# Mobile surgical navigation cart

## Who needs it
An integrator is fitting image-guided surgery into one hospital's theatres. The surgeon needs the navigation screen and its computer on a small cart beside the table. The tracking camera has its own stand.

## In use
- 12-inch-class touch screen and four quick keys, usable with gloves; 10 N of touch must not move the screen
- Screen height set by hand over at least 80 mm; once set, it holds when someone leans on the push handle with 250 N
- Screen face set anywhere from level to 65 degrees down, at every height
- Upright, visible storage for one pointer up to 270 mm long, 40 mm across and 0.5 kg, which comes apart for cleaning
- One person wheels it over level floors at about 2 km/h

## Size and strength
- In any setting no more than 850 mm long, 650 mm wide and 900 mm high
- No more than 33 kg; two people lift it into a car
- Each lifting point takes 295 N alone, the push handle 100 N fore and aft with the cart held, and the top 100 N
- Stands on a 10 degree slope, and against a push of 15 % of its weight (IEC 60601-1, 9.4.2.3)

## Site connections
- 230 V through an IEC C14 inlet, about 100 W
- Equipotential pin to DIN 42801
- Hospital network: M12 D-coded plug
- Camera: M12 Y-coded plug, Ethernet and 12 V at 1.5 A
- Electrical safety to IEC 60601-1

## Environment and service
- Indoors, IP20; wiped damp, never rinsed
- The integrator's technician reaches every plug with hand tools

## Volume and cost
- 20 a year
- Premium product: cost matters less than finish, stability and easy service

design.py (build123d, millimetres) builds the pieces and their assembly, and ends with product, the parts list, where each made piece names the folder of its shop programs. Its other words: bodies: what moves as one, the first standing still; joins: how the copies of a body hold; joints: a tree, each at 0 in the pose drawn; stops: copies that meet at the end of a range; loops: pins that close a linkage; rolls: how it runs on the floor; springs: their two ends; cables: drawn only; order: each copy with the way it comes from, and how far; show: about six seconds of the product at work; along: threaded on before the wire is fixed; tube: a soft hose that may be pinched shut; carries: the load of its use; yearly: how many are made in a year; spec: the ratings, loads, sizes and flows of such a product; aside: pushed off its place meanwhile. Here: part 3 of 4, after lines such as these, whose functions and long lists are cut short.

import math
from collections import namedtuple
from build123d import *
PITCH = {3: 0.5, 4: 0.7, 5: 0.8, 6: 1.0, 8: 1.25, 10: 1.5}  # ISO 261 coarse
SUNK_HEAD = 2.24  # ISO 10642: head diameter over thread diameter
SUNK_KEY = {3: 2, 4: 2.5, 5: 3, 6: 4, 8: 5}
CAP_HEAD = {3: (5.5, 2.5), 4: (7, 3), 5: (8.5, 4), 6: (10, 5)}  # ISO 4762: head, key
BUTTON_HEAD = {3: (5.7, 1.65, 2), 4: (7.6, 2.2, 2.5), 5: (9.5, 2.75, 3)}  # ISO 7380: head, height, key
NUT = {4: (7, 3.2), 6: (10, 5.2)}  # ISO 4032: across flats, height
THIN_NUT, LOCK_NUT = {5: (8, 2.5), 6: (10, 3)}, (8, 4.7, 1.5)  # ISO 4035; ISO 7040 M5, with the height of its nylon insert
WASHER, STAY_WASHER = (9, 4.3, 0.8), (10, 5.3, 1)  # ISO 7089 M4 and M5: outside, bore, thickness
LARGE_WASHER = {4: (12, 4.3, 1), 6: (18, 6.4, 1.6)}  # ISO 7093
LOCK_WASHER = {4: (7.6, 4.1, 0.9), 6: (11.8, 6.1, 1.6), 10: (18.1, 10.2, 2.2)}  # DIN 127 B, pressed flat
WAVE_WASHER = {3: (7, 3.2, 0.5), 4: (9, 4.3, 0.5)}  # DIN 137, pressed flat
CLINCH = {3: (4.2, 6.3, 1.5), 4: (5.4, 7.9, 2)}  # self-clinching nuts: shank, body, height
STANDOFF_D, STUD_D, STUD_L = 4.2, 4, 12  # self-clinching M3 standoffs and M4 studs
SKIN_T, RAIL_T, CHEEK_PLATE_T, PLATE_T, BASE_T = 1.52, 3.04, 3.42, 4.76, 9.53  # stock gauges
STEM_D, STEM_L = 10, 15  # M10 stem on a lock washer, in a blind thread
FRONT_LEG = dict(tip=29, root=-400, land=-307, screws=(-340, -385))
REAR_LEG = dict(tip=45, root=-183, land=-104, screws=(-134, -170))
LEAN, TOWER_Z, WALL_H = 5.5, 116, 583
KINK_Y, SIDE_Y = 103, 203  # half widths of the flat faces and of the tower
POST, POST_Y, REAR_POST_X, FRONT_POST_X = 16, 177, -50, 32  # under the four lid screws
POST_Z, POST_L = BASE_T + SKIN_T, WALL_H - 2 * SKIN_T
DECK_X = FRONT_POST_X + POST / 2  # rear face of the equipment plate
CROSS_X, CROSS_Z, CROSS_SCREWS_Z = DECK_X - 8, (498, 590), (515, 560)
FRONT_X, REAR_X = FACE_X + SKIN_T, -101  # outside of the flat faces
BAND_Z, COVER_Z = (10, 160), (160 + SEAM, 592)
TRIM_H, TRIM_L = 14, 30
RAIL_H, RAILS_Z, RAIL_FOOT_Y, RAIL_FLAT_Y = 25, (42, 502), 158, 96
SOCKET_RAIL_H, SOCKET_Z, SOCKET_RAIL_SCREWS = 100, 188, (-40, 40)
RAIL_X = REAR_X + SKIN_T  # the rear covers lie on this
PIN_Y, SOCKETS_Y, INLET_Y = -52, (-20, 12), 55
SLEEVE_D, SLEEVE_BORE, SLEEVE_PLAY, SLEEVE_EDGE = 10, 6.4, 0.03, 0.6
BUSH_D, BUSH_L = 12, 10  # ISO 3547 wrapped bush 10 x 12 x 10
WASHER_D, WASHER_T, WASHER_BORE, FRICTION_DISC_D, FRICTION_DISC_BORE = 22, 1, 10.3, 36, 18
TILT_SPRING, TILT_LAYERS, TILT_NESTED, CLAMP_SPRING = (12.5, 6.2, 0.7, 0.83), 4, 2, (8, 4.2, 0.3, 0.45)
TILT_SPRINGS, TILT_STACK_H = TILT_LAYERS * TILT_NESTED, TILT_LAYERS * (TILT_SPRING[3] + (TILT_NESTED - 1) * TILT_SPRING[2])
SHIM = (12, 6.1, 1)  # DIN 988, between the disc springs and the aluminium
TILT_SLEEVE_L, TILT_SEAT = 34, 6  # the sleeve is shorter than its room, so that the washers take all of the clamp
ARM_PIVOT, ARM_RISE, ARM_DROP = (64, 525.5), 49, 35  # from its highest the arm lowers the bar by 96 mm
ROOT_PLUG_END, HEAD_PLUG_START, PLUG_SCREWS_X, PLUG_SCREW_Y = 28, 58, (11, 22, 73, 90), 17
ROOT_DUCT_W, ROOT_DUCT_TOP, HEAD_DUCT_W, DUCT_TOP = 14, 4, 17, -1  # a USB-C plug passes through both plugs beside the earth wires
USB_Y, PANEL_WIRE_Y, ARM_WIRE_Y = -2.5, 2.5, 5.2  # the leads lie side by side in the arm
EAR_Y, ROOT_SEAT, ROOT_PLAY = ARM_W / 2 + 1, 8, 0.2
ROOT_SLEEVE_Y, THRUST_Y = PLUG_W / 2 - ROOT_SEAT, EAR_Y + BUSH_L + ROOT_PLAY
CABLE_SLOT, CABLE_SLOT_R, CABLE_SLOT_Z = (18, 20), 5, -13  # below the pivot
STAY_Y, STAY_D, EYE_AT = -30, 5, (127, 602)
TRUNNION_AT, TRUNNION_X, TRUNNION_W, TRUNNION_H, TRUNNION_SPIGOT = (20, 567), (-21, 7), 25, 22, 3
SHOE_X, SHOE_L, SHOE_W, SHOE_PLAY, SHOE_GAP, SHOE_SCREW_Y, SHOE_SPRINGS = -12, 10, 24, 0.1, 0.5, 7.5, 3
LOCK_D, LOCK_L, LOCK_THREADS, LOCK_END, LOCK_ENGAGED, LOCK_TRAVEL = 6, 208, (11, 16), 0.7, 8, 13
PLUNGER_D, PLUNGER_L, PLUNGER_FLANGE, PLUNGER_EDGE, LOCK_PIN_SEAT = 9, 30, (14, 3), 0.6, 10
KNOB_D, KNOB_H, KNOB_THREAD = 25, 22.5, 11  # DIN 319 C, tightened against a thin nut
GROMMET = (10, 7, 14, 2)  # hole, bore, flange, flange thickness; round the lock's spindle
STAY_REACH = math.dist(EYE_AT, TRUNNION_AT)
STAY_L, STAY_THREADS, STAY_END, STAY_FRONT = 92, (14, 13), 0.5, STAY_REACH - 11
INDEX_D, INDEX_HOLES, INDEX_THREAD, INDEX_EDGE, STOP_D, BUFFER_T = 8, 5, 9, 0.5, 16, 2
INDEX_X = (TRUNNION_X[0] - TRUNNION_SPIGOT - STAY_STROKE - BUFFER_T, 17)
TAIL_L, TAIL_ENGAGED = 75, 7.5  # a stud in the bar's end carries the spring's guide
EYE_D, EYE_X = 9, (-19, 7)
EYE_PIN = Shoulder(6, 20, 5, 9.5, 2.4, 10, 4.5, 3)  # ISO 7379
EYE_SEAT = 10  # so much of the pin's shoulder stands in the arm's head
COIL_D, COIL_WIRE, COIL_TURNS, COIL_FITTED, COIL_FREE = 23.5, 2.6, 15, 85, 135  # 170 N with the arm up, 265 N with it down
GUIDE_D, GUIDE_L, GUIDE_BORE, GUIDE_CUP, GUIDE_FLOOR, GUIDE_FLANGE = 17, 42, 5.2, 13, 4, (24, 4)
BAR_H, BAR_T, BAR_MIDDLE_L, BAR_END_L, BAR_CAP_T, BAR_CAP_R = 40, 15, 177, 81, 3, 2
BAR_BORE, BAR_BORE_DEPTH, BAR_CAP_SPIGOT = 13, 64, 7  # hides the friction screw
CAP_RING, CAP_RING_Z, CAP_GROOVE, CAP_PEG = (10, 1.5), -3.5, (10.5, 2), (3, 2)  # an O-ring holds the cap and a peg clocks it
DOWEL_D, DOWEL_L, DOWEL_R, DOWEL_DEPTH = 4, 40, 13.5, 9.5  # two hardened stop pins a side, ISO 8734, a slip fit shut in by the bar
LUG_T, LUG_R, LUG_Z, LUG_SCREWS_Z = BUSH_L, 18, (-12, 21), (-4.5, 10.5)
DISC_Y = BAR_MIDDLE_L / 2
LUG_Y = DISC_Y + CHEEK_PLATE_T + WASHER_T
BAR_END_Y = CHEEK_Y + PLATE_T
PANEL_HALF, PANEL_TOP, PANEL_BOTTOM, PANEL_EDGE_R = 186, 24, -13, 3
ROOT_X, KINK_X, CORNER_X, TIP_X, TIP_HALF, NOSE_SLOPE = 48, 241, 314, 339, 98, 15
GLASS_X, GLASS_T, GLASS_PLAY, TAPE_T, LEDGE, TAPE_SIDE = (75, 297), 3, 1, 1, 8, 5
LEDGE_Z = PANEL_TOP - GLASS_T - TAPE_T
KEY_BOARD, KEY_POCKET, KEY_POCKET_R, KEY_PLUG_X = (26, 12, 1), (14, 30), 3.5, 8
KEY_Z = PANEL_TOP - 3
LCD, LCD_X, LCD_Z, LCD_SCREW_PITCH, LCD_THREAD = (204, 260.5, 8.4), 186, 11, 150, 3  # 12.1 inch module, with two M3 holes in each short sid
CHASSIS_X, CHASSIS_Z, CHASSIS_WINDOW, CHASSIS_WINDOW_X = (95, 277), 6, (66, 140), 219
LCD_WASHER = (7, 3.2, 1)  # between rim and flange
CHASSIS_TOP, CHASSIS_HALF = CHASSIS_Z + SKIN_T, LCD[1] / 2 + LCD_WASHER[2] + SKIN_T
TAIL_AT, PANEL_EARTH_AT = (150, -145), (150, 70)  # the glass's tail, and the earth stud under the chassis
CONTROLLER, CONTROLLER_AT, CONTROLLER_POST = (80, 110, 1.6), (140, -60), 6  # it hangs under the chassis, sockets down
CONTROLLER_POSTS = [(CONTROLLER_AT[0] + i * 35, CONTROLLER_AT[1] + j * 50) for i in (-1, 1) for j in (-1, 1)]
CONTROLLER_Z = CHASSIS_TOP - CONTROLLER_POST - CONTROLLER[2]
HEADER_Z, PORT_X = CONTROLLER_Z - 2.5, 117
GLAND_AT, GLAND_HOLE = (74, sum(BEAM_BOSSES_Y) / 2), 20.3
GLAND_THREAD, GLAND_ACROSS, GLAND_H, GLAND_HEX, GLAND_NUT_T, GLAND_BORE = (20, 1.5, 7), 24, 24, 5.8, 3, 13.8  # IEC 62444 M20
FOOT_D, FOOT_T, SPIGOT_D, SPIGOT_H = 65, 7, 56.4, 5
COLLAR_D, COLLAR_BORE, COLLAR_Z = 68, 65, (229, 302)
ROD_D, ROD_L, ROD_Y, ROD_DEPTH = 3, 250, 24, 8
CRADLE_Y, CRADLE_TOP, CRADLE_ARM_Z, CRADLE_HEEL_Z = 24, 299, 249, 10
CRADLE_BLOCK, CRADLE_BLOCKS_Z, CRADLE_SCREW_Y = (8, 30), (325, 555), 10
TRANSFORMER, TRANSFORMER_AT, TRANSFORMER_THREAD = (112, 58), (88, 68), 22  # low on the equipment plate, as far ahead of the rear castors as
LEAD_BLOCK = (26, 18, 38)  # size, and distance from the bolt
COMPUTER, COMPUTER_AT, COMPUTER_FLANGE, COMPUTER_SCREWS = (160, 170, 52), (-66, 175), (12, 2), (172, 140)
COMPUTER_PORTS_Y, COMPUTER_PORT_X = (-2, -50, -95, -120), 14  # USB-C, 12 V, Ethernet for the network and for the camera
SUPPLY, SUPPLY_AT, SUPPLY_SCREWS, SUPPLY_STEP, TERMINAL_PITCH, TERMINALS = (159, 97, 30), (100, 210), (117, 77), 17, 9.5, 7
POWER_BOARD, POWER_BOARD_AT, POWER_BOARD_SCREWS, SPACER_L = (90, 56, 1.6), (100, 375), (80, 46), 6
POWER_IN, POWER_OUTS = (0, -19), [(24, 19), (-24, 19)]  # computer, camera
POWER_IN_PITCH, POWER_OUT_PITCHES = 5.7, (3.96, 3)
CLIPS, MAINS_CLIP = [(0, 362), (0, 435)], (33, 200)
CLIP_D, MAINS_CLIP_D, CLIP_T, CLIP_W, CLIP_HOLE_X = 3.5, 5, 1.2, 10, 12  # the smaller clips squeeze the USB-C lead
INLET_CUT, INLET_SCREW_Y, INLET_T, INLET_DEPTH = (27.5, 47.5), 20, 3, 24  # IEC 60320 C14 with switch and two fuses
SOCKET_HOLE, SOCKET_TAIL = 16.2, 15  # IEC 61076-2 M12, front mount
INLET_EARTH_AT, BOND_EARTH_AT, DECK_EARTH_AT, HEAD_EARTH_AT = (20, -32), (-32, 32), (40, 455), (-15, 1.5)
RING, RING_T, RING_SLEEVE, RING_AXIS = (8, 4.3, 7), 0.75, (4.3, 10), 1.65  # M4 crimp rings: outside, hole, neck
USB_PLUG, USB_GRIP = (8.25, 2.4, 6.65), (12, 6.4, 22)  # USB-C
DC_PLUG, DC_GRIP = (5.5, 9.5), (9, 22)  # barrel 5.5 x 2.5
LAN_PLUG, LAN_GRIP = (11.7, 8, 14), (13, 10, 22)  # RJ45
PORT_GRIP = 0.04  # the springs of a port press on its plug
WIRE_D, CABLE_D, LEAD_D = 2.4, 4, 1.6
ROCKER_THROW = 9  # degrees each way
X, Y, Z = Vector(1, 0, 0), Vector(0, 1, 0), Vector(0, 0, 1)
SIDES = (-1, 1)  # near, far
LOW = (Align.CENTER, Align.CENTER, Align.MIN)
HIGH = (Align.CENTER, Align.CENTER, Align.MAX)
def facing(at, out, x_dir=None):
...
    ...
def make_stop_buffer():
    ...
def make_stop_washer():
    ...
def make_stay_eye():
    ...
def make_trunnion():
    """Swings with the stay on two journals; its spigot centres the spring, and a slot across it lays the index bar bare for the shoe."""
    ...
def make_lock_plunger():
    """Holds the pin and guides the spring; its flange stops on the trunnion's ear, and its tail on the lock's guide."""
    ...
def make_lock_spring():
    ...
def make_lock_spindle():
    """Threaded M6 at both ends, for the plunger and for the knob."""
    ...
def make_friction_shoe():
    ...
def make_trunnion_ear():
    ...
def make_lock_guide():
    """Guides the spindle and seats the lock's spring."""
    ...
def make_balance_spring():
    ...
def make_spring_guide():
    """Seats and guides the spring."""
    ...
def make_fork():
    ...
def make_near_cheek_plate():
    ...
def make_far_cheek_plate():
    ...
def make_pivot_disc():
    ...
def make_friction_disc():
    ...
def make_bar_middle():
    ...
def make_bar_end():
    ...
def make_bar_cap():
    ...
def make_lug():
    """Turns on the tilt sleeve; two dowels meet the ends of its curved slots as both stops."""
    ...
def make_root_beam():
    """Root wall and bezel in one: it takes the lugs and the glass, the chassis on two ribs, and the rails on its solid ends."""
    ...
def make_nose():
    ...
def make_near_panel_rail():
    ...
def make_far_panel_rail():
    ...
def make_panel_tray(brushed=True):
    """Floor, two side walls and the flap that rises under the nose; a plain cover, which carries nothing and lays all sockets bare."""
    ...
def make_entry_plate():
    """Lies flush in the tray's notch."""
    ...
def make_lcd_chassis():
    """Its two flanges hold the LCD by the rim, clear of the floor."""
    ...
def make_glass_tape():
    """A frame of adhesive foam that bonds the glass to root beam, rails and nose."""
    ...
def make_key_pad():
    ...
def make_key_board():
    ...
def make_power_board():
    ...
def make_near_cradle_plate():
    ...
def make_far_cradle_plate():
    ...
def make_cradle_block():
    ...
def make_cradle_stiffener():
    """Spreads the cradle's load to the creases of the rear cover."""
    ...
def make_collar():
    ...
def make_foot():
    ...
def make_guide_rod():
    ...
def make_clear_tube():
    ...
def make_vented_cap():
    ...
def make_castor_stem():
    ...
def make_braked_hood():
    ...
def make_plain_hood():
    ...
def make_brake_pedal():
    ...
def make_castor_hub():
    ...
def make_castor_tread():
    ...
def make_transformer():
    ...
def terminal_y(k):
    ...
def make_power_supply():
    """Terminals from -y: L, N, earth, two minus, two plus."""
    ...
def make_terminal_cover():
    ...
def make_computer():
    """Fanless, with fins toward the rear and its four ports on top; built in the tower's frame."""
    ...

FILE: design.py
def make_usb_plug():
    with BuildPart() as part:
        with BuildSketch():
            RectangleRounded(*USB_GRIP[:2], 2.5)
        extrude(amount=USB_GRIP[2])
        with BuildSketch():
            SlotOverall(*USB_PLUG[:2])
        extrude(amount=-USB_PLUG[2])
    return part.part


def make_dc_plug():
    with BuildPart() as part:
        Cylinder(DC_GRIP[0] / 2, DC_GRIP[1], align=LOW)
        chamfer(part.edges().sort_by(Axis.Z)[-1], 1.5)
        Cylinder(DC_PLUG[0] / 2, DC_PLUG[1], align=HIGH)
    return part.part


def make_lan_plug():
    with BuildPart() as part:
        Box(*LAN_GRIP, align=LOW)
        fillet(part.edges().filter_by(Axis.Z), 2)
        Box(*LAN_PLUG, align=HIGH)
    return part.part


INLET_PINS = [(-7, -15.5), (7, -15.5), (0, -11.5)]  # live, neutral, earth
SWITCH_Y, SWITCH_TABS = 14, (8, 7)


def make_mains_inlet():
    with BuildPart() as part:
        with BuildSketch():
            RectangleRounded(31, 51.5, 2)
            with GridLocations(2 * INLET_SCREW_Y, 0, 2, 1):
                Circle(5)
            make_hull()
        extrude(amount=INLET_T)
        with BuildSketch():
            RectangleRounded(INLET_CUT[0] - 0.4, INLET_CUT[1] - 0.4, 2.3)
        extrude(amount=-INLET_DEPTH)
        with BuildSketch(Plane.XY.offset(INLET_T)):
            with Locations((0, -13.5)):
                Polygon((-12.3, -8.3), (12.3, -8.3), (12.3, 3.3), (7.3, 8.3), (-7.3, 8.3), (-12.3, 3.3), align=None)
        extrude(amount=-16.5, mode=Mode.SUBTRACT)
        with Locations(*[(x, y, -14) for x, y in INLET_PINS]):
            Box(2, 4, 15.5, align=LOW)
        with Locations(*[(x, y, -INLET_DEPTH) for x, y in INLET_PINS + grid(SWITCH_TABS, (0, SWITCH_Y))]):
            Box(0.8, 4.8, 16)
        with Locations((0, SWITCH_Y, INLET_T)):
            Box(19.2, 13, 18, mode=Mode.SUBTRACT)
        with BuildSketch(Plane.XY.offset(INLET_T)):  # drawers of the two fuses
            Rectangle(24, 8)
            with GridLocations(11.75, 0, 2, 1):
                Rectangle(11.25, 7, mode=Mode.SUBTRACT)
        extrude(amount=-1.5, mode=Mode.SUBTRACT)
        holes([Bore("sunk", 3, (s * INLET_SCREW_Y, 0, INLET_T), -Z, INLET_T) for s in SIDES])
    return part.part


def make_mains_rocker():
    with BuildPart() as part:
        with BuildSketch(Plane.XZ):
            Polygon((-8.8, 3.2), (0, 1.8), (8.8, 3.2), (8.2, -3), (-8.2, -3), align=None)
        extrude(amount=6.3, both=True)
    return part.part


def make_socket(pins):
    with BuildPart() as part:
        Cylinder(10, 4, align=LOW)
        chamfer(part.edges().sort_by(Axis.Z)[-1], 0.4)
        Cylinder(8, SOCKET_TAIL, align=HIGH)
        with BuildSketch(Plane.XY.offset(4)):
            Circle(6)
            Circle(4.2, mode=Mode.SUBTRACT)
            with PolarLocations(2.75, pins, 180 / pins):
                Circle(0.55)
        extrude(amount=-9, mode=Mode.SUBTRACT)
    return part.part


def make_earth_pin():
    """DIN 42801: a 6 mm pin outside, an M6 stud inside."""
    with BuildPart() as part:
        Cylinder(3, 19, align=LOW)
        fillet(part.edges().sort_by(Axis.Z)[-1], 1.5)
        with BuildSketch():
            RegularPolygon(5, 6, major_radius=False)
        extrude(amount=5)
        Cylinder(3, 18, align=HIGH)
    return part.part


def make_ring_terminal():
    outside, hole, neck = RING
    with BuildPart() as part:
        with BuildSketch():
            Circle(outside / 2)
            Rectangle(neck + 1, 2.8, align=(Align.MIN, Align.CENTER))
            Circle(hole / 2, mode=Mode.SUBTRACT)
        extrude(amount=RING_T)
        with Locations(facing((neck, 0, RING_AXIS), X)):
            Cylinder(RING_SLEEVE[0] / 2, RING_SLEEVE[1], align=LOW)
    return part.part


def make_cable_clip(bore):
    centre = bore / 2 + CLIP_T
    with BuildPart() as part:
        with BuildSketch(Plane.XZ):
            Rectangle(CLIP_HOLE_X + 5, 2 * CLIP_T, align=Align.MIN)
            with Locations((0, centre)):
                Circle(centre)
                Circle(bore / 2, mode=Mode.SUBTRACT)
        extrude(amount=CLIP_W / 2, both=True)
        with Locations((CLIP_HOLE_X, 0)):
            Hole(2.2)
    return part.part


def make_grommet():
    hole, bore, flange, thick = GROMMET
    with BuildPart() as part:
        with Locations((0, 0, -thick / 2), (0, 0, SKIN_T + thick / 2)):
            Cylinder(flange / 2, thick)
        fillet(part.edges().filter_by(GeomType.CIRCLE), 0.8)
        Cylinder(hole / 2, SKIN_T, align=LOW)
        Hole(bore / 2)
    return part.part


def make_cable_gland():
    """Body, two-hole seal and dome nut, drawn shut on the two leads."""
    d, _, length = GLAND_THREAD
    with BuildPart() as part:
        Cylinder(0.48 * GLAND_ACROSS, GLAND_H, align=LOW)
        fillet(part.edges().sort_by(Axis.Z)[-1], 4)
        for z, height in ((0, GLAND_HEX), (GLAND_HEX + 1, 1.5 * GLAND_HEX)):
            with BuildSketch(Plane.XY.offset(z)):
                RegularPolygon(GLAND_ACROSS / 2, 6, major_radius=False, rotation=30)
            extrude(amount=height)
        Cylinder(d / 2, length, align=HIGH)
        with Locations((0, 0, GLAND_HEX)):
            Cylinder(GLAND_BORE / 2, GLAND_H, align=HIGH, mode=Mode.SUBTRACT)
        for y, lead in ((USB_Y, CABLE_D), (PANEL_WIRE_Y, WIRE_D)):
            with Locations((0, -y)):
                Hole(lead / 2)
    return part.part


def make_ball_knob():
    with BuildPart() as part:
        with Locations((0, 0, KNOB_H - KNOB_D / 2)):
            Sphere(KNOB_D / 2)
        Cylinder(KNOB_D, KNOB_D, align=HIGH, mode=Mode.SUBTRACT)
        Cylinder(LOCK_D / 2, KNOB_THREAD + 1, align=LOW, mode=Mode.SUBTRACT)
        chamfer(part.edges().group_by(Axis.Z)[0].sort_by(SortBy.RADIUS)[0], 0.08 * LOCK_D)
    return part.part


def make_lcd():
    with BuildPart() as part:
        Box(*LCD, align=LOW)
        with Locations((0, 0, LCD[2])):
            Box(LCD[0] - 17, LCD[1] - 12, 0.6, align=HIGH, mode=Mode.SUBTRACT)
        holes(LCD_BORES)
    return part.part


def make_touch_glass():
    with BuildPart() as part:
        Box(GLASS_X[1] - GLASS_X[0] - 2 * GLASS_PLAY, 2 * PANEL_HALF, GLASS_T, align=LOW)
        chamfer(part.edges().group_by(Axis.Z)[-1], 0.5)
    return part.part


def make_display_controller():
    """Video, touch and key inputs on one bought board, its parts facing the tray; built in the panel's frame."""
    (length, width, thick), (x, y) = CONTROLLER, CONTROLLER_AT
    edge, tall, flat = y + width / 2, (CONTROLLER_Z, 2 * HEADER_Z - CONTROLLER_Z), (CONTROLLER_Z, CONTROLLER_Z - 3)
    with BuildPart() as part:
        with Locations((x, y, CONTROLLER_Z)):
            Box(length, width, thick, align=LOW)
        block((PORT_X - 5.5, PORT_X + 5.5), (edge - 12, edge), tall)
        for s in SIDES:  # rows of keyed headers
            block((x + s * length / 2, x + s * (length / 2 - 6)), (y - 42, y + 42), tall)
        block((x - 14, x + 14), (y - 14, y + 14), flat)
        block((TAIL_AT[0] - 10, TAIL_AT[0] + 10), (edge - width, edge - width + 6), flat)
        with BuildSketch(Plane(CONTROLLER_PORT)):
            SlotOverall(USB_PLUG[0] - PORT_GRIP, USB_PLUG[1] - PORT_GRIP)
        extrude(amount=-USB_PLUG[2], mode=Mode.SUBTRACT)
        holes([Bore("clear", 3, (u, v, CONTROLLER_Z), Z, thick) for u, v in CONTROLLER_POSTS])
    return part.part


# ------------------------------------------------------------------ standard parts


def key_socket(top, across, depth):
    with BuildSketch(Plane.XY.offset(top)) as socket:
        RegularPolygon(across / 2, 6, major_radius=False)
    extrude(socket.sketch, amount=-depth, mode=Mode.SUBTRACT)


def make_cap_screw(d, length):
    head, key = CAP_HEAD[d]
    with BuildPart() as part:
        Cylinder(head / 2, d, align=LOW)
        Cylinder(d / 2, length, align=HIGH)
        key_socket(d, key, 0.55 * d)
    return part.part


def make_button_screw(d, length):
    head, height, key = BUTTON_HEAD[d]
    with BuildPart() as part:
        with BuildSketch(Plane.XZ):
            with BuildLine():
                Polyline((0.2 * head, height), (0, height), (0, -length), (d / 2, -length), (d / 2, 0), (head / 2, 0), (head / 2, 0.15 * height))
                RadiusArc((0.2 * head, height), (head / 2, 0.15 * height), 0.6 * head)
            make_face()
        revolve(axis=Axis.Z)
        key_socket(height, key, 0.6 * height)
    return part.part


def make_sunk_screw(d, length):
    head = SUNK_HEAD * d
    with BuildPart() as part:
        Cone(d / 2, head / 2, (head - d) / 2, align=HIGH)
        Cylinder(d / 2, length, align=HIGH)
        key_socket(0, SUNK_KEY[d], 0.45 * d)
    return part.part


def make_shoulder_screw(pin):
    with BuildPart() as part:
        Cylinder(pin.thread / 2, pin.thread_length, align=HIGH)
        Cylinder(pin.d / 2, pin.length, align=LOW)
        with Locations((0, 0, pin.length)):
            Cylinder(pin.head / 2, pin.head_height, align=LOW)
        key_socket(pin.length + pin.head_height, pin.key, 0.8 * pin.key)
    return part.part


def make_clinch_nut(d):
    shank, body, height = CLINCH[d]
    with BuildPart() as part:
        Cylinder(body / 2, height, align=LOW)
        Cylinder(shank / 2, 0.9, align=HIGH)
        Hole(d / 2)
    return part.part


def make_stud():
    with BuildPart() as part:
        Cylinder(STUD_D / 2, STUD_L, align=LOW)
        chamfer(part.edges().sort_by(Axis.Z)[-1], 0.45)
    return part.part


def make_cap_ring():
    with BuildPart() as part:
        Torus(sum(CAP_RING) / 2, CAP_RING[1] / 2)
    return part.part


def make_nut(d, across, height, insert=0):
    with BuildPart() as part:
        with BuildSketch():
            RegularPolygon(across / 2, 6, major_radius=False)
        extrude(amount=height)
        if insert:
            Cylinder(0.47 * across, height + insert, align=LOW)
        Hole(d / 2)
    return part.part


def make_disc_spring(sizes):
    """Drawn as it sits, pressed; the outer edge stands on z = 0."""
    outside, bore, thick, high = sizes
    with BuildPart() as part:
        with BuildSketch(Plane.XZ):
            Polygon((outside / 2, 0), (outside / 2, thick), (bore / 2, high), (bore / 2, high - thick), align=None)
        revolve(axis=Axis.Z)
    return part.part


def make_dowel():
    return rod(DOWEL_D, DOWEL_L, 0.4)


def make_tail_stud():
    with BuildPart() as part:
        Cylinder(STAY_D / 2, TAIL_L, align=HIGH)
    return part.part


def disc_stack(seat, sizes, layers, nested=1, cone_first=False):
    """Layers of disc springs, turned about in turn; those of one layer nest in each other."""
    thick, high = sizes[2:]
    pitch, turned = high + (nested - 1) * thick, [(k + cone_first) % 2 for k in range(layers)]
    return [seat * Location((0, 0, k * pitch + n * thick + over * high), (180 * over, 0, 0)) for k, over in enumerate(turned) for n in range(nested)]


BAR_SEAT_Y = BAR_END_Y + BAR_END_L - BAR_BORE_DEPTH
SPRING_SEAT = STAY * facing((TRUNNION_X[0], 0, 0), -X)
GUIDE_TIP = SPRING_SEAT * Pos(0, 0, COIL_FITTED - GUIDE_L)
INDEX_TAIL, INDEX_HEAD = (STAY * facing((x, 0, 0), s * X, Z) for x, s in zip(INDEX_X, SIDES))
EYE_TAIL = STAY * facing((STAY_REACH + EYE_X[0], 0, 0), -X, Z)
COVER_NUT_BORES = rail_cover_bores([*RAILS_Z, *(SOCKET_Z + z for z in SOCKET_RAIL_SCREWS)])
ROCKER = TOWER * on_rail(INLET_Y) * Location((0, SWITCH_Y, INLET_T - 1), (0, -ROCKER_THROW, 0))

if __name__ == "__main__":
    front_leg, rear_leg, rear_rail = make_front_leg(), make_rear_leg(), make_rear_rail()
    front_post, rear_post, corner_trim, handle = make_front_post(), make_rear_post(), make_corner_trim(), make_handle()
    stem, braked_hood, plain_hood, pedal = make_castor_stem(), make_braked_hood(), make_plain_hood(), make_brake_pedal()
    hub, tread, ear, lug, cradle_block = make_castor_hub(), make_castor_tread(), make_trunnion_ear(), make_lug(), make_cradle_block()
    root_sleeve, tilt_sleeve, washer, friction_disc = make_root_sleeve(), make_tilt_sleeve(), make_friction_washer(), make_friction_disc()
    pivot_disc, bar_end, bar_cap, key_pad, key_board = make_pivot_disc(), make_bar_end(), make_bar_cap(), make_key_pad(), make_key_board()
    bush, shim, dowel, cap_ring, stiffener = ring(BUSH_D, SLEEVE_D, BUSH_L), ring(*SHIM), make_dowel(), make_cap_ring(), make_cradle_stiffener()
    tilt_spring, clamp_spring, thin_nut = make_disc_spring(TILT_SPRING), make_disc_spring(CLAMP_SPRING), make_nut(STAY_D, *THIN_NUT[STAY_D])
    clip, usb_plug, lan_plug, stud, terminal = make_cable_clip(CLIP_D), make_usb_plug(), make_lan_plug(), make_stud(), make_ring_terminal()
    socket_nut, spacer, plain_washer, standoff = make_nut(16, 19, 3), ring(6, 3.2, SPACER_L), ring(*WASHER), ring(STANDOFF_D, 3, CONTROLLER_POST)
    large_washer, lock_washer, wave_washer = ({d: ring(*sizes) for d, sizes in table.items()} for table in (LARGE_WASHER, LOCK_WASHER, WAVE_WASHER))
    nut, clinch_nut = {d: make_nut(d, *NUT[d]) for d in NUT}, {d: make_clinch_nut(d) for d in CLINCH}
    cap = {size: make_cap_screw(*size) for size in ((3, 12), (4, 20), (5, 16), (5, 25), (6, 20), (6, 30), (6, 65))}
    button = {size: make_button_screw(*size) for size in ((3, 5), (3, 8), (3, 12), (4, 6), (4, 8), (4, 12), (5, 10), (5, 30))}
    sunk = {size: make_sunk_screw(*size) for size in ((3, 6), (3, 8), (3, 10), (4, 12), (4, 20), (5, 16), (6, 25), (8, 30))}

    assembly = Compound(children=[
        TOWER * make_base_plate(),  # Base plate-1
        WEDGE * make_leg_wedge(),  # Leg wedge-1
        *[place * front_leg for place in FRONT_LEGS],  # Front leg
        *[place * rear_leg for place in REAR_LEGS],  # Rear leg
        *[seat * sunk[8, 30] for legs, sizes in ((FRONT_LEGS, FRONT_LEG), (REAR_LEGS, REAR_LEG)) for place in legs for seat in seats(place, leg_screws(sizes))],  # Leg screw
        *[seat * cap[6, 20] for seat in seats(TOWER, BASE_WEDGE_BORES)],  # Wedge screw
        *[place * lock_washer[STEM_D] for place in CASTORS],  # Stem lock washer
        *[place * stem for place in CASTORS[:2]],  # Front castor stem
        *[place * braked_hood for place in CASTORS[:2]],  # Front castor hood
        *[place * pedal for place in PEDALS],  # Brake pedal
        *[place * hub for place in WHEELS[:4]],  # Front wheel hub
        *[place * tread for place in WHEELS[:4]],  # Front wheel tread
        *[place * stem for place in CASTORS[2:]],  # Rear castor stem
        *[place * plain_hood for place in CASTORS[2:]],  # Rear castor hood
        *[place * hub for place in WHEELS[4:]],  # Rear wheel hub
        *[place * tread for place in WHEELS[4:]],  # Rear wheel tread
        TOWER * Pos(0, -SIDE_Y, BASE_T + WALL_H / 2) * make_side_panel(),  # Side panel-1
        TOWER * Location((0, SIDE_Y, BASE_T + WALL_H / 2), (180, 0, 0)) * make_far_side_panel(),  # Far side panel-1
        *[TOWER * Pos(REAR_POST_X, s * POST_Y, POST_Z) * rear_post for s in SIDES],  # Rear post
        *[TOWER * Pos(FRONT_POST_X, s * POST_Y, POST_Z) * front_post for s in SIDES],  # Front post
        *[seat * sunk[6, 25] for seat in seats(TOWER, BASE_POST_BORES)],  # Post screw
        TOWER * make_equipment_plate(),  # Equipment plate-1
        TOWER * make_crossmember(),  # Crossmember-1
        *[seat * sunk[5, 16] for seat in seats(TOWER, DECK_POST_BORES + CROSS_POST_BORES)],  # Frame screw
        *[TOWER * Pos(0, 0, z) * rear_rail for z in RAILS_Z],  # Rear rail
        TOWER * Pos(0, 0, SOCKET_Z) * make_socket_rail(),  # Socket rail-1
        *[seat * Rot(180, 0, 0) * clinch_nut[4] for seat in seats(TOWER, COVER_NUT_BORES, -RAIL_T)],  # Cover nut
        *[seat * Rot(180, 0, 0) * clinch_nut[3] for seat in seats(TOWER * Pos(0, 0, SOCKET_Z), INLET_BORES, -RAIL_T)],  # Inlet nut
        *[seat * button[4, 12] for seat in seats(TOWER, rail_foot_bores([*RAILS_Z, *(SOCKET_Z + z for z in SOCKET_RAIL_SCREWS)]))],  # Rail screw
        TOWER * make_front_band(),  # Front band-1
        TOWER * make_front_cover(),  # Front cover-1
        TOWER * make_rear_band(),  # Rear band-1
        TOWER * make_rear_cover(),  # Rear cover-1
        *[TOWER * Location((0, 0, COVER_Z[1] - TRIM_H / 2), (90 - 90 * s, 0, 0)) * corner_trim for s in SIDES],  # Corner trim
        *[seat * button[4, 6] for seat in seats(TOWER, FRONT_BAND_BORES + FRONT_COVER_BORES)],  # Front cover screw
        *[seat * button[4, 8] for seat in seats(TOWER, REAR_BAND_BORES + REAR_COVER_BORES)],  # Rear cover screw
        LID * make_lid(),  # Lid-1
        *[LID * place * handle for place in HANDLES],  # Handle
        *[seat * cap[3, 12] for seat in seats(LID, LID_HANDLE_BORES)],  # Handle screw
        *[seat * button[5, 30] for seat in seats(LID, LID_POST_BORES)],  # Lid screw
        TRANSFORMER_PLACE * make_transformer(),  # Isolation transformer-1

        *[seat * sunk[6, 25] for seat in seats(TOWER, DECK_TRANSFORMER_BORE)],  # Transformer bolt
        SUPPLY_PLACE * make_power_supply(),  # Power supply-1
        SUPPLY_PLACE * make_terminal_cover(),  # Terminal cover-1
        *[seat * sunk[3, 6] for seat in seats(TOWER, DECK_SUPPLY_BORES)],  # Supply screw
        TOWER * make_computer(),  # Computer-1
        *[seat * button[4, 6] for seat in seats(TOWER, DECK_COMPUTER_BORES, COMPUTER_FLANGE[1])],  # Computer screw
        POWER_BOARD_PLACE * make_power_board(),  # Power board-1
        *[seat * spacer for seat in seats(TOWER, DECK_BOARD_BORES)],  # Board spacer
        *[seat * wave_washer[3] for seat in seats(TOWER, DECK_BOARD_BORES, SPACER_L + POWER_BOARD[2])],  # Board wave washer
        *[seat * button[3, 12] for seat in seats(TOWER, DECK_BOARD_BORES, SPACER_L + POWER_BOARD[2] + WAVE_WASHER[3][2])],  # Board screw
        *[place * clip for place in CLIP_PLACES[:2]],  # Cable clip
        CLIP_PLACES[2] * make_cable_clip(MAINS_CLIP_D),  # Mains clip-1
        *[place * Pos(CLIP_HOLE_X, 0, 2 * CLIP_T) * large_washer[4] for place in CLIP_PLACES],  # Clip washer
        *[place * Pos(CLIP_HOLE_X, 0, 2 * CLIP_T + LARGE_WASHER[4][2]) * wave_washer[4] for place in CLIP_PLACES],  # Clip wave washer
        *[place * Pos(CLIP_HOLE_X, 0, 2 * CLIP_T + LARGE_WASHER[4][2] + WAVE_WASHER[4][2]) * button[4, 8] for place in CLIP_PLACES],  # Clip screw
        *[port * usb_plug for port in (COMPUTER_PORTS[0], PANEL * CONTROLLER_PORT)],  # USB plug
        COMPUTER_PORTS[1] * make_dc_plug(),  # DC plug-1
        *[port * lan_plug for port in COMPUTER_PORTS[2:]],  # Ethernet plug
        TOWER * on_rail(INLET_Y) * make_mains_inlet(),  # Mains inlet-1
        ROCKER * make_mains_rocker(),  # Mains rocker-1
        *[seat * sunk[3, 8] for seat in seats(TOWER * Pos(0, 0, SOCKET_Z), INLET_BORES, INLET_T)],  # Inlet screw
        TOWER * on_rail(SOCKETS_Y[0]) * make_socket(4),  # Data socket-1
        TOWER * on_rail(SOCKETS_Y[0]) * Pos(0, 0, -RAIL_T - 3) * socket_nut,  # Data socket nut-1
        TOWER * on_rail(SOCKETS_Y[1]) * make_socket(8),  # Camera socket-1
        TOWER * on_rail(SOCKETS_Y[1]) * Pos(0, 0, -RAIL_T - 3) * socket_nut,  # Camera socket nut-1
        TOWER * on_rail(PIN_Y) * make_earth_pin(),  # Earth pin-1
        PIN_SEAT * lock_washer[6],  # Earth pin lock washer-1
        *[PIN_SEAT * Pos(0, 0, LOCK_WASHER[6][2] + k * NUT[6][1]) * nut[6] for k in range(2)],  # Earth pin nut
        *[earth.seat * Pos(0, 0, -sheet) * stud for earth, sheet in EARTH_STUDS],  # Earth stud
        *[earth.seat * plain_washer for earth in EARTH_POINTS],  # Earth washer
        *[place * terminal for earth in EARTH_POINTS for place in earth.rings],  # Earth terminal
        *[earth.lock * lock_washer[4] for earth in EARTH_POINTS],  # Earth lock washer
        *[earth.top * nut[4] for earth, _ in EARTH_STUDS],  # Earth nut
        HEAD_EARTH.top * button[4, 8],  # Earth screw-1
        CLEVIS * make_clevis(),  # Clevis-1
        *[seat * cap[5, 25] for seat in seats(TOWER, CROSS_CLEVIS_BORES)],  # Clevis screw
        TOWER * facing((CROSS_X, 0, ARM_PIVOT[1] + CABLE_SLOT_Z), X, Y) * make_cable_bush(),  # Cable bush-1
        *[on_axis(frame, s, y) * bush for frame, y in ((CLEVIS, EAR_Y), (PANEL, LUG_Y)) for s in SIDES],  # Pivot bush
        ARM * make_arm_tube(),  # Arm tube-1
        ARM * make_root_plug(),  # Root plug-1
        ARM * make_arm_head(),  # Arm head-1
        *[seat * button[5, 10] for seat in seats(ARM, TUBE_PLUG_BORES)],  # Plug screw
        ARM * make_cable_saddle(),  # Cable saddle-1
        *[seat * button[3, 8] for seat in seats(ARM, SADDLE_BORES)],  # Saddle screw
        *[on_axis(ARM, s, ROOT_SLEEVE_Y) * root_sleeve for s in SIDES],  # Root sleeve
        *[on_axis(ARM, s, THRUST_Y) * large_washer[6] for s in SIDES],  # Thrust washer
        *[on_axis(ARM, s, THRUST_Y + LARGE_WASHER[6][2]) * cap[6, 30] for s in SIDES],  # Root pivot screw
        *[TOWER * Pos(TRUNNION_AT[0], y, TRUNNION_AT[1]) * ear for y in EAR_MIDDLES_Y],  # Trunnion ear
        TOWER * Pos(TRUNNION_AT[0], LOCK_GUIDE_Y, TRUNNION_AT[1]) * make_lock_guide(),  # Lock guide-1
        *[seat * sunk[4, 20] for seat in seats(TOWER, CROSS_EAR_BORES)],  # Ear screw
        STAY * make_trunnion(),  # Trunnion-1
        STAY * make_friction_shoe(),  # Friction shoe-1
        *[seat * plain_washer for seat in seats(STAY, SHOE_BORES)],  # Shoe washer
        *[place * clamp_spring for seat in seats(STAY, SHOE_BORES, WASHER[2]) for place in disc_stack(seat, CLAMP_SPRING, SHOE_SPRINGS)],  # Shoe disc spring
        *[seat * cap[4, 20] for seat in seats(STAY, SHOE_BORES, WASHER[2] + SHOE_SPRINGS * CLAMP_SPRING[3])],  # Shoe screw
        *[seat * make_shoulder_screw(EYE_PIN) for seat in seats(ARM, HEAD_EYE_BORES[:1], -EYE_SEAT)],  # Eye shoulder screw
        STAY * facing((STAY_FRONT, 0, 0), -X) * make_stay_rod(),  # Stay rod-1
        STAY * Pos(STAY_REACH, 0, 0) * make_stay_eye(),  # Stay eye-1
        STAY * make_index_bar(),  # Index bar-1
        *[place * thin_nut for place in (EYE_TAIL, INDEX_HEAD, INDEX_TAIL * Pos(0, 0, CHEEK_PLATE_T))],  # Jam nut
        INDEX_TAIL * Pos(0, 0, TAIL_L - TAIL_ENGAGED) * make_tail_stud(),  # Tail stud-1
        INDEX_TAIL * Pos(0, 0, -BUFFER_T) * make_stop_buffer(),  # Stop buffer-1
        INDEX_TAIL * make_stop_washer(),  # Stop washer-1
        SPRING_SEAT * make_balance_spring(),  # Balance spring-1
        GUIDE_TIP * make_spring_guide(),  # Spring guide-1
        GUIDE_TIP * Pos(0, 0, GUIDE_FLOOR) * ring(*STAY_WASHER),  # Stay washer-1
        GUIDE_TIP * Pos(0, 0, GUIDE_FLOOR + STAY_WASHER[2]) * make_nut(STAY_D, *LOCK_NUT),  # Stay nut-1
        LOCK * Pos(0, 0, LOCK_PIN_SEAT - DOWEL_L) * dowel,  # Lock pin-1
        LOCK * make_lock_plunger(),  # Lock plunger-1
        LOCK_SPRING_SEAT * make_lock_spring(),  # Lock spring-1
        LOCK_SPINDLE * make_lock_spindle(),  # Lock spindle-1
        KNOB_PLACE * make_ball_knob(),  # Lock knob-1
        KNOB_PLACE * Pos(0, 0, -THIN_NUT[LOCK_D][1]) * make_nut(LOCK_D, *THIN_NUT[LOCK_D]),  # Knob nut-1
        TOWER * facing((TRUNNION_AT[0], SIDE_Y, TRUNNION_AT[1]), -Y) * make_grommet(),  # Grommet-1
        FORK * make_fork(),  # Fork-1
        *[seat * sunk[4, 12] for seat in seats(FORK, FORK_BASE_BORES)],  # Fork screw
        FORK * make_near_cheek_plate(),  # Near cheek plate-1
        FORK * make_far_cheek_plate(),  # Far cheek plate-1
        *[seat * sunk[3, 8] for s in SIDES for seat in seats(FORK, cheek_screw_bores(s))],  # Cheek screw
        BAR * facing((0, 0, 0), Y, Z) * make_bar_middle(),  # Bar middle-1
        *[on_axis(BAR, s, DISC_Y) * pivot_disc for s in SIDES],  # Pivot disc
        *[on_axis(BAR, s, LUG_Y - WASHER_T) * friction_disc for s in SIDES],  # Friction disc
        *[on_axis(BAR, s, LUG_Y + LUG_T) * washer for s in SIDES],  # Friction washer
        *[on_axis(BAR, s, (DISC_Y + BAR_END_Y - TILT_SLEEVE_L) / 2) * tilt_sleeve for s in SIDES],  # Tilt sleeve
        *[on_axis(BAR, s, (DISC_Y + BAR_END_Y - DOWEL_L) / 2) * Pos(k * DOWEL_R, 0) * dowel for s in SIDES for k in SIDES],  # Stop dowel
        *[on_axis(BAR, s, BAR_END_Y) * bar_end for s in SIDES],  # Bar end
        *[on_axis(BAR, s, BAR_SEAT_Y) * shim for s in SIDES],  # Shim ring
        *[place * tilt_spring for s in SIDES for place in disc_stack(on_axis(BAR, s, BAR_SEAT_Y + SHIM[2]), TILT_SPRING, TILT_LAYERS, TILT_NESTED, True)],  # Tilt disc spring
        *[on_axis(BAR, s, BAR_SEAT_Y + SHIM[2] + TILT_STACK_H) * cap[6, 65] for s in SIDES],  # Tilt friction screw
        *[on_axis(BAR, s, BAR_END_Y + BAR_END_L) * bar_cap for s in SIDES],  # Bar cap
        *[on_axis(BAR, s, BAR_END_Y + BAR_END_L + CAP_RING_Z) * cap_ring for s in SIDES],  # Cap O-ring
        *[PANEL * Pos(0, s * (LUG_Y + LUG_T / 2), 0) * lug for s in SIDES],  # Lug
        PANEL * make_root_beam(),  # Root beam-1
        *[seat * cap[5, 16] for seat in seats(PANEL, BEAM_LUG_BORES)],  # Lug screw
        PANEL * make_nose(),  # Nose-1
        PANEL * make_near_panel_rail(),  # Near panel rail-1
        PANEL * make_far_panel_rail(),  # Far panel rail-1
        *[seat * sunk[4, 12] for s in SIDES for seat in seats(PANEL, RAIL_BEAM_BORES[s])],  # Beam screw
        *[seat * sunk[3, 10] for s in SIDES for seat in seats(PANEL, RAIL_NOSE_BORES[s])],  # Nose screw
        PANEL * make_panel_tray(),  # Panel tray-1
        *[seat * button[3, 8] for seat in seats(PANEL, TRAY_BEAM_BORES + TRAY_NOSE_BORES)],  # Tray screw
        PANEL * make_entry_plate(),  # Entry plate-1
        *[seat * button[3, 8] for seat in seats(PANEL, ENTRY_BORES)],  # Entry screw
        GLAND * make_cable_gland(),  # Cable gland-1
        GLAND * Location((0, 0, -SKIN_T - GLAND_NUT_T), (0, 0, 30)) * make_nut(GLAND_THREAD[0], GLAND_ACROSS, GLAND_NUT_T),  # Gland nut-1
        PANEL * make_lcd_chassis(),  # LCD chassis-1
        *[PANEL * facing((x, y, CHASSIS_TOP), -Z) * standoff for x, y in CONTROLLER_POSTS],  # Controller standoff
        PANEL * make_display_controller(),  # Display controller-1
        *[PANEL * facing((x, y, CONTROLLER_Z), -Z) * button[3, 5] for x, y in CONTROLLER_POSTS],  # Controller screw
        PANEL * Pos(LCD_X, 0, LCD_Z) * make_lcd(),  # LCD-1
        *[seat * ring(*LCD_WASHER) for seat in seats(PANEL, CHASSIS_LCD_BORES, -SKIN_T - LCD_WASHER[2])],  # LCD washer
        *[seat * button[3, 5] for seat in seats(PANEL, CHASSIS_LCD_BORES)],  # LCD screw
        *[seat * button[3, 8] for seat in seats(PANEL, CHASSIS_TONGUE_BORES)],  # Chassis screw
        PANEL * Pos(sum(GLASS_X) / 2, 0, LEDGE_Z) * make_glass_tape(),  # Glass tape-1
        PANEL * Pos(sum(GLASS_X) / 2, 0, LEDGE_Z + TAPE_T) * make_touch_glass(),  # Touch glass-1
        *[place * key_board for place in KEY_BOARDS],  # Key board
        *[PANEL * Pos(x, y, KEY_Z) * key_pad for x, y in KEYS],  # Key pad
        VESSEL * Pos(0, -CRADLE_Y - RAIL_T / 2, 0) * make_near_cradle_plate(),  # Near cradle plate-1
        VESSEL * Pos(0, CRADLE_Y + RAIL_T / 2, 0) * make_far_cradle_plate(),  # Far cradle plate-1
        *[TOWER * Pos(REAR_X, 0, z) * cradle_block for z in CRADLE_BLOCKS_Z],  # Cradle block
        *[TOWER * Pos(RAIL_X, 0, z) * stiffener for z in CRADLE_BLOCKS_Z],  # Cradle stiffener
        *[seat * button[4, 12] for seat in seats(TOWER, CRADLE_BORES, PLATE_T)],  # Cradle screw
        VESSEL * make_foot(),  # Foot-1
        VESSEL * Pos(0, 0, COLLAR_Z[0]) * make_collar(),  # Collar-1
        VESSEL * Pos(0, ROD_Y, FOOT_T + SPIGOT_H - ROD_DEPTH) * make_guide_rod(),  # Guide rod-1
        VESSEL * Pos(0, 0, FOOT_T) * make_clear_tube(),  # Clear tube-1
        VESSEL * Pos(0, 0, COLLAR_Z[1]) * make_vented_cap(),  # Vented cap-1
    ])

# ------------------------------------------------------------------ the product


def numbers(vector):
    return [round(v, 4) for v in vector]


def copies(name, *which):
    return [f"{name}-{k}" for k in which]


def every(name, count):
    return copies(name, *range(1, count + 1))


def made(folder, material, finish, **more):
    return {"folder": folder, "material": material, "finish": finish, **more}


def bought(name, finish, material, grams, **more):
    return {"bought": name, "finish": finish, "material": material, "grams": grams, **more}


def thread(male, d, start, end, pitch=None):
    return {"male": male, "d": d, "pitch": pitch or PITCH[d], "from": list(start), "to": list(end)}


def hinge(name, on, moves, frame, along, **more):
    return {"name": name, "type": "hinge", "on": on, "moves": moves, "at": numbers(frame.position), "axis": numbers(way(frame, *along)), **more}


def slide(name, on, moves, frame, along, **more):
    return {**hinge(name, on, moves, frame, along, **more), "type": "slide"}


def put(what, frame=None, along=Z, travel=0):
    step = {"put": [what] if isinstance(what, str) else what}
    return {**step, "from": numbers(way(frame, *along)), "travel": travel} if travel else step


def from_both_sides(near, far, frame, travel):
    return [put(near, frame, -Y, travel), put(far, frame, Y, travel)]


def stacked(names, frame, along, travel):
    """One step for each layer of a stack."""
    return [put(layer, frame, along, travel) for layer in names]


def earth_steps(k, *terminals):
    """Builds the k-th earth point on its stud, or under its screw."""
    seat, last = EARTH_POINTS[k - 1].seat, f"Earth nut-{k}" if k <= len(EARTH_STUDS) else "Earth screw-1"
    return stacked([f"Earth washer-{k}", *copies("Earth terminal", *terminals), f"Earth lock washer-{k}", last], seat, Z, 12)


def cable(d, colour, *corners):
    """A lead along straight runs with round bends; each corner is a body (two, where it bridges a joint), its frame and a place in it."""
    places = [point(frame, *at) for _, frame, at in corners]
    runs = [(b - a).normalized() for a, b in zip(places, places[1:])]
    through = [(corners[0][0], places[0], runs[0])]
    for corner, place, before, after in zip(corners[1:], places[1:], runs, runs[1:]):
        first, second = corner[0] if isinstance(corner[0], tuple) else (corner[0], corner[0])
        reach = (LOOP_BEND if isinstance(corner, Looped) else BEND * d) * math.tan(math.radians(before.get_angle(after)) / 2)
        through += [(first, place - before * reach, before), (second, place + after * reach, after)]
    through.append((corners[-1][0], places[-1], runs[-1]))
    return {"d": d, "finish": colour + " plastic", "through": [[body, numbers(place), numbers(run)] for body, place, run in through]}


def in_tower(*places):
    return [("frame", TOWER, at) for at in places]


def in_panel(*places):
    return [("panel", PANEL, at) for at in places]


# Cable ways
BEND, LOOP_BEND = 3.3, 25  # bend radius in diameters; in the free loop, in mm
Looped = namedtuple("Looped", "body frame at")  # a corner of the free loop
LOOP_START, LOOP_AT, LOOP_DROP = 134, (50, 0, -70), -73  # along the arm; in the fork's frame; in the panel's
USB_Z, WIRE_Z = (DUCT_TOP - d / 2 for d in (CABLE_D, WIRE_D))  # in the arm, along the roof of the head's cable way
TAB_X, LINK_X = RAIL_X + INLET_DEPTH + 8, -52
LEAD_X, LEAD_Z, LEAD_PITCH, RISER_X = DECK_X - TRANSFORMER[1] - 5, TRANSFORMER_AT[1] + LEAD_BLOCK[2], 16, -38
SCREW_X, SCREW_Z, OVER_SUPPLY_Z = DECK_X - SUPPLY[2] + 11.7, SUPPLY_AT[1] + (SUPPLY[0] - SUPPLY_STEP) / 2 + 3.3, 310
BOARD_X, CLIP_X, MAINS_CLIP_X = DECK_X - SPACER_L - POWER_BOARD[2], DECK_X - CLIP_T - CLIP_D / 2, DECK_X - CLIP_T - MAINS_CLIP_D / 2
PLUG_TOP_Z = COMPUTER_AT[1] + COMPUTER[1] / 2 + USB_GRIP[2]
SLOT_Z = ARM_PIVOT[1] + CABLE_SLOT_Z
HEADERS_X = [CONTROLLER_AT[0] + s * CONTROLLER[0] / 2 for s in SIDES]
OUTLETS = [(POWER_BOARD_AT[0] - x, POWER_BOARD_AT[1] + y) for x, y in POWER_OUTS]


def inlet_tab(x, y):
    return Vector(TAB_X, INLET_Y - x, SOCKET_Z + y)


def into_supply(k, x, y=None):
    terminal, z = SUPPLY_AT[0] + terminal_y(k), OVER_SUPPLY_Z + 4 * (k == 1)
    return (x, y or terminal, z), (SCREW_X, terminal, z), (SCREW_X, terminal, SCREW_Z)


def from_ring(body, place, straight=11):
    """The end of a ring terminal's sleeve, and the first corner of its wire."""
    return [(body, place, (RING[2] + RING_SLEEVE[1] + x, 0, RING_AXIS)) for x in (0, straight)]


def mains_pole(k, colour):
    """Inlet and fuse to switch, switch to transformer, transformer to supply: live (0) or neutral (1)."""
    pin, apart = inlet_tab(*INLET_PINS[k]), -SIDES[k] * WIRE_D
    primary, secondary = (TRANSFORMER_AT[0] + s * LEAD_PITCH / 2 + apart for s in SIDES)
    switch_in, switch_out = (inlet_tab(SIDES[k] * SWITCH_TABS[0] / 2, SWITCH_Y + s * SWITCH_TABS[1] / 2) for s in SIDES)
    over = into_supply(k, MAINS_CLIP_X, MAINS_CLIP[0] + apart / 2)
    across = [(RISER_X + 4, secondary, 140 + apart), (-8, over[0][1], 145 + apart), (MAINS_CLIP_X, over[0][1], 165)]
    return [cable(WIRE_D, colour, *in_tower(pin, (LINK_X, pin.Y, pin.Z), (LINK_X, switch_in.Y, switch_in.Z), switch_in)),
            cable(WIRE_D, colour, *in_tower(switch_out, (RISER_X, switch_out.Y, switch_out.Z), (RISER_X - 6, primary, LEAD_Z), (LEAD_X, primary, LEAD_Z))),
            cable(WIRE_D, colour, *in_tower((LEAD_X, secondary, LEAD_Z), (RISER_X + 4, secondary, LEAD_Z), *across, *over))]


def into_arm(y, z):
    """Through crossmember and clevis into the arm's tail."""
    tail = (CABLE_SLOT_Z - z * math.cos(math.radians(ARM_RISE))) / math.sin(math.radians(ARM_RISE))
    return *in_tower((8, y, SLOT_Z)), (("frame", "arm"), ARM, (tail, y, z))


def loop(y, z):
    """From the saddle under the arm's head to below the panel's gland, with slack for the whole tilt."""
    return (Looped("arm", ARM, (LOOP_START, y, z)), Looped(("arm", "panel"), FORK, Vector(LOOP_AT) + y * Y),
            Looped("panel", PANEL, (GLAND_AT[0], GLAND_AT[1] + y, LOOP_DROP)))


def into_panel(y):
    return "panel", PANEL, (GLAND_AT[0], GLAND_AT[1] + y, CHASSIS_TOP)

def earth_wires():
    pin, low, turn_x = inlet_tab(*INLET_PINS[2]), SOCKET_Z + INLET_EARTH_AT[1], LINK_X + 8
    to_cover, to_supply = (from_ring("frame", place, straight) for place, straight in zip(BOND_EARTH.rings, (13, 20)))
    to_panel, to_arm = (from_ring("frame", place, 8) for place in DECK_EARTH.rings)
    return [cable(WIRE_D, "green", *in_tower(pin, (turn_x, pin.Y, pin.Z), (turn_x, pin.Y, low)), *from_ring("frame", INLET_EARTH.rings[0], 18)[::-1]),
            cable(WIRE_D, "green", *to_supply, *in_tower(*into_supply(2, -30))),
            cable(WIRE_D, "green", *to_cover, *in_tower((RAIL_X + 12, PIN_Y - 34, 440)), *from_ring("frame", COVER_EARTH.rings[0], 98)[::-1]),
            cable(WIRE_D, "green", *to_panel, *in_tower((8, PANEL_WIRE_Y, 488)), *into_arm(PANEL_WIRE_Y, WIRE_Z), *loop(PANEL_WIRE_Y, WIRE_Z), into_panel(PANEL_WIRE_Y),
                  *in_panel((CHASSIS_X[0], PANEL_EARTH_AT[1], 0)), *from_ring("panel", PANEL_EARTH.rings[0])[::-1]),
            cable(WIRE_D, "green", *to_arm, *in_tower((8, ARM_WIRE_Y + 4, 492)), *into_arm(ARM_WIRE_Y, WIRE_Z), ("arm", ARM, (ROOT_PLUG_END + 6, ARM_WIRE_Y, WIRE_Z)),
                  *from_ring("arm", HEAD_EARTH.rings[0], 14)[::-1])]


def board_feed(k, side, colour):
    y, z = POWER_BOARD_AT[0] - POWER_IN[0] + side * POWER_IN_PITCH / 2, POWER_BOARD_AT[1] + POWER_IN[1]
    _, top, screw = into_supply(k, 0)
    return cable(WIRE_D, colour, *in_tower(screw, top, (0, y, z - 20), (0, y, z), (BOARD_X, y, z)))


def usb_lead():
    """Gripped by both clips, the saddle and the gland, whose seal is slit; either plug passes all of the way."""
    port_y, plug_y = COMPUTER_PORTS_Y[0], CONTROLLER_AT[1] + CONTROLLER[1] / 2 + USB_GRIP[2]
    up = in_tower((COMPUTER_PORT_X, port_y, PLUG_TOP_Z), (COMPUTER_PORT_X, port_y, 310), (CLIP_X, 0, 350), (CLIP_X, 0, 455), (8, USB_Y, 480))
    return cable(CABLE_D, "grey", *up, *into_arm(USB_Y, USB_Z), *loop(USB_Y, USB_Z), into_panel(USB_Y), *in_panel((PORT_X, GLAND_AT[1] + USB_Y, HEADER_Z), (PORT_X, plug_y, HEADER_Z)))


def lan_lead(k, top, x, y):
    port_y = COMPUTER_PORTS_Y[k]
    return cable(CABLE_D, "grey", *in_tower((COMPUTER_PORT_X, port_y, PLUG_TOP_Z), (COMPUTER_PORT_X, port_y, top), (x, port_y, top), (x, y, top - 50), (x, y, SOCKET_Z), (RAIL_X + SOCKET_TAIL, y, SOCKET_Z)))


def key_lead(k, header_y, across_x):
    """Those from the nose leave it by its wire ways."""
    plug = point(PANEL.inverse() * KEY_BOARDS[k], KEY_PLUG_X, 0, KEY_BOARD[2])
    down = [(plug.X, plug.Y, HEADER_Z)] if k < 2 else [(plug.X, plug.Y, 10), (CHASSIS_X[1], plug.Y, 10), (KINK_X, plug.Y, HEADER_Z)]
    return cable(LEAD_D, "grey", *in_panel(plug, *down, (across_x, plug.Y, HEADER_Z), (across_x, header_y, HEADER_Z), (HEADERS_X[k > 1], header_y, HEADER_Z)))


def lcd_lead(header_y, x, y):
    return cable(LEAD_D, "white", *in_panel((HEADERS_X[1], header_y, HEADER_Z), (x, header_y, HEADER_Z), (x, y, HEADER_Z), (x, y, LCD_Z)))


BAR_STOCK, SHEET, PROFILE, STAINLESS = "aluminium 6061-T6", "aluminium 5052-H32", "aluminium 6063-T6", "stainless steel 304"
FORK_STEEL, LEG_STEEL = "structural steel S355", "mild steel S235"
SILVER, GRAPHITE, SKY, IVORY = "#b4b7b9 paint", "#85837d paint", "#a9c8ee", "#e2e0cf plastic"
BRAKED, PLAIN = "twin-wheel castor 75, M10 x 15 stem, total lock, 60 kg", "twin-wheel castor 75, M10 x 15 stem, 60 kg"
INLET = "medical IEC appliance inlet with two-pole switch and two fuses T2.5 A, C14, 10 A, screwed"
POWER = "enclosed power supply 12 V 150 W, 12.5 A, 159 x 97 x 30"
DATA, CAMERA = "M12 D-coded Ethernet panel socket, 4 pins", "M12 Y-coded hybrid panel socket, 8 pins: Ethernet and 12 V 6 A"
CABLE_GLAND = "nickel-plated gland M20 x 1.5 with its locknut and a slit two-hole seal, shut on leads of 4 and 2.4 mm"
PANEL_RAILS = ["Near panel rail-1", "Far panel rail-1"]
FRONT_COVER_DROP = 100
CORNERS = ("near front", "far front", "near rear", "far rear")
CASTOR_KINDS = [(kind, k) for kind in ("Front", "Rear") for k in (1, 2)]
STEM_THREAD = [thread(True, STEM_D, (0, 0, 0), (0, 0, STEM_L))]
SOCKET_THREAD, SOCKET_NUT_THREAD = [thread(True, 16, (0, 0, 0), (0, 0, -SOCKET_TAIL), 1.5)], [thread(False, 16, (0, 0, 0), (0, 0, 3), 1.5)]
TILT_PINS = [[f"Tilt sleeve-{k}", *copies("Stop dowel", 2 * k - 1, 2 * k)] for k in (1, 2)]


def lock_washer_of(d, grams):
    outside, bore, thickness = LOCK_WASHER[d]
    return bought(f"spring lock washer M{d}, DIN 127 B, {bore} x {outside} x {thickness}", "zinc steel", "spring steel", grams)


def large_washer_of(d, grams):
    outside, _, thickness = LARGE_WASHER[d]
    return bought(f"large or penny washer ISO7093 M{d}, {outside} x {thickness}, zinc steel", "zinc steel", "steel", grams)


def shoulder_screw_of(pin, grams):
    threads = [thread(True, pin.thread, (0, 0, -pin.neck), (0, 0, -pin.thread_length))]
    return bought(f"shoulder screw {pin.d} x {pin.length}, M{pin.thread}, 12.9", "steel", "steel", grams, threads=threads)


def threaded_ends(d, length, start, end):
    return [thread(True, d, (0, 0, 0), (0, 0, start)), thread(True, d, (0, 0, length - end), (0, 0, length))]


def tapped(bores):
    return [thread(False, b.d, numbers(b.at), numbers(Vector(b.at) + b.along * b.depth)) for b in bores]


def castor_parts(corner):
    kind, k = CASTOR_KINDS[corner]
    wheels = [f"{kind} wheel {part}-{n}" for part in ("hub", "tread") for n in (2 * k - 1, 2 * k)]
    return [f"{kind} castor stem-{k}", f"{kind} castor hood-{k}", *wheels] + copies("Brake pedal", k) * (kind == "Front")


def wheel(n):
    """Name and copies of one of the eight wheels."""
    kind = CASTOR_KINDS[n // 2][0]
    return f"{CORNERS[n // 2]} wheel {n % 2 + 1}", [f"{kind} wheel {part}-{n % 4 + 1}" for part in ("hub", "tread")]


product = {
    "name": "Mobile surgical navigation cart",
    "yearly": 20,
    "pieces": {
        "Base plate": made("base_plate", SHEET, SILVER),
        "Leg wedge": made("leg_wedge", BAR_STOCK, "aluminium"),
        "Front leg": made("front_leg", LEG_STEEL, SILVER),
        "Rear leg": made("rear_leg", PROFILE, SILVER),
        "Side panel": made("side_panel", SHEET, SILVER),
        "Far side panel": made("far_side_panel", SHEET, SILVER),
        "Front post": made("front_post", BAR_STOCK, "aluminium"),
        "Rear post": made("rear_post", BAR_STOCK, "aluminium"),
        "Equipment plate": made("equipment_plate", SHEET, "aluminium"),
        "Crossmember": made("crossmember", BAR_STOCK, "aluminium"),
        "Rear rail": made("rear_rail", SHEET, "aluminium"),
        "Socket rail": made("socket_rail", SHEET, "aluminium"),
        "Front band": made("front_band", SHEET, SILVER),
        "Front cover": made("front_cover", SHEET, SILVER),
        "Rear band": made("rear_band", SHEET, SILVER),
        "Rear cover": made("rear_cover", SHEET, SILVER),
        "Corner trim": made("corner_trim", SHEET, SILVER),
        "Lid": made("lid", BAR_STOCK, SILVER),
        "Handle": made("handle", BAR_STOCK, SILVER),
        "Power board": made("power_board", "FR4", "green plastic"),
        "Clevis": made("clevis", BAR_STOCK, "aluminium"),
        "Cable bush": made("cable_bush", "PETG", "black plastic"),
        "Arm tube": made("arm_tube", PROFILE, SILVER),
        "Root plug": made("root_plug", BAR_STOCK, "aluminium"),
        "Arm head": made("arm_head", BAR_STOCK, SILVER),
        "Cable saddle": made("cable_saddle", BAR_STOCK, SILVER),
        "Root sleeve": made("root_sleeve", "stainless steel 303", "stainless steel"),
        "Tilt sleeve": made("tilt_sleeve", "stainless steel 303", "stainless steel"),
        "Friction washer": made("friction_washer", "phenolic laminate", "#8a8478 plastic"),
        "Trunnion ear": made("trunnion_ear", BAR_STOCK, "aluminium"),
        "Trunnion": made("trunnion", "phosphor bronze", "phosphor bronze"),
        "Friction shoe": made("friction_shoe", "phenolic laminate", "#8a8478 plastic"),
        "Stay rod": made("stay_rod", STAINLESS, "stainless steel", threads=threaded_ends(STAY_D, STAY_L, *STAY_THREADS)),
        "Stay eye": made("stay_eye", "stainless steel 303", "stainless steel", threads=tapped(EYE_BORES[:1])),
        "Index bar": made("index_bar", STAINLESS, "stainless steel", threads=tapped(INDEX_END_BORES)),
        "Stop buffer": made("stop_buffer", "rubber NBR", "black rubber"),
        "Stop washer": made("stop_washer", STAINLESS, "stainless steel"),
        "Balance spring": made("balance_spring", "spring steel", "spring steel"),
        "Spring guide": made("spring_guide", "acetal (POM)", "white plastic"),
        "Lock plunger": made("lock_plunger", "stainless steel 303", "stainless steel", threads=tapped(PLUNGER_BORES[1:])),
        "Lock spring": made("lock_spring", "spring steel", "spring steel"),
        "Lock guide": made("lock_guide", BAR_STOCK, "aluminium"),
        "Lock spindle": made("lock_spindle", STAINLESS, "stainless steel", threads=threaded_ends(LOCK_D, LOCK_L, *LOCK_THREADS)),
        "Fork": made("fork", FORK_STEEL, SILVER),
        "Near cheek plate": made("near_cheek_plate", STAINLESS, "stainless steel"),
        "Far cheek plate": made("far_cheek_plate", STAINLESS, "stainless steel"),
        "Pivot disc": made("pivot_disc", STAINLESS, "stainless steel"),
        "Friction disc": made("friction_disc", "phenolic laminate", "#8a8478 plastic"),
        "Bar middle": made("bar_middle", PROFILE, SKY + " paint"),
        "Bar end": made("bar_end", PROFILE, SKY + " paint"),
        "Bar cap": made("bar_cap", "acetal (POM)", SKY + " plastic"),
        "Lug": made("lug", BAR_STOCK, "aluminium"),
        "Root beam": made("root_beam", BAR_STOCK, GRAPHITE),
        "Nose": made("nose", BAR_STOCK, GRAPHITE),
        "Near panel rail": made("near_panel_rail", SHEET, GRAPHITE),
        "Far panel rail": made("far_panel_rail", SHEET, GRAPHITE),
        "Panel tray": made("panel_tray", SHEET, GRAPHITE),
        "Entry plate": made("entry_plate", SHEET, GRAPHITE),
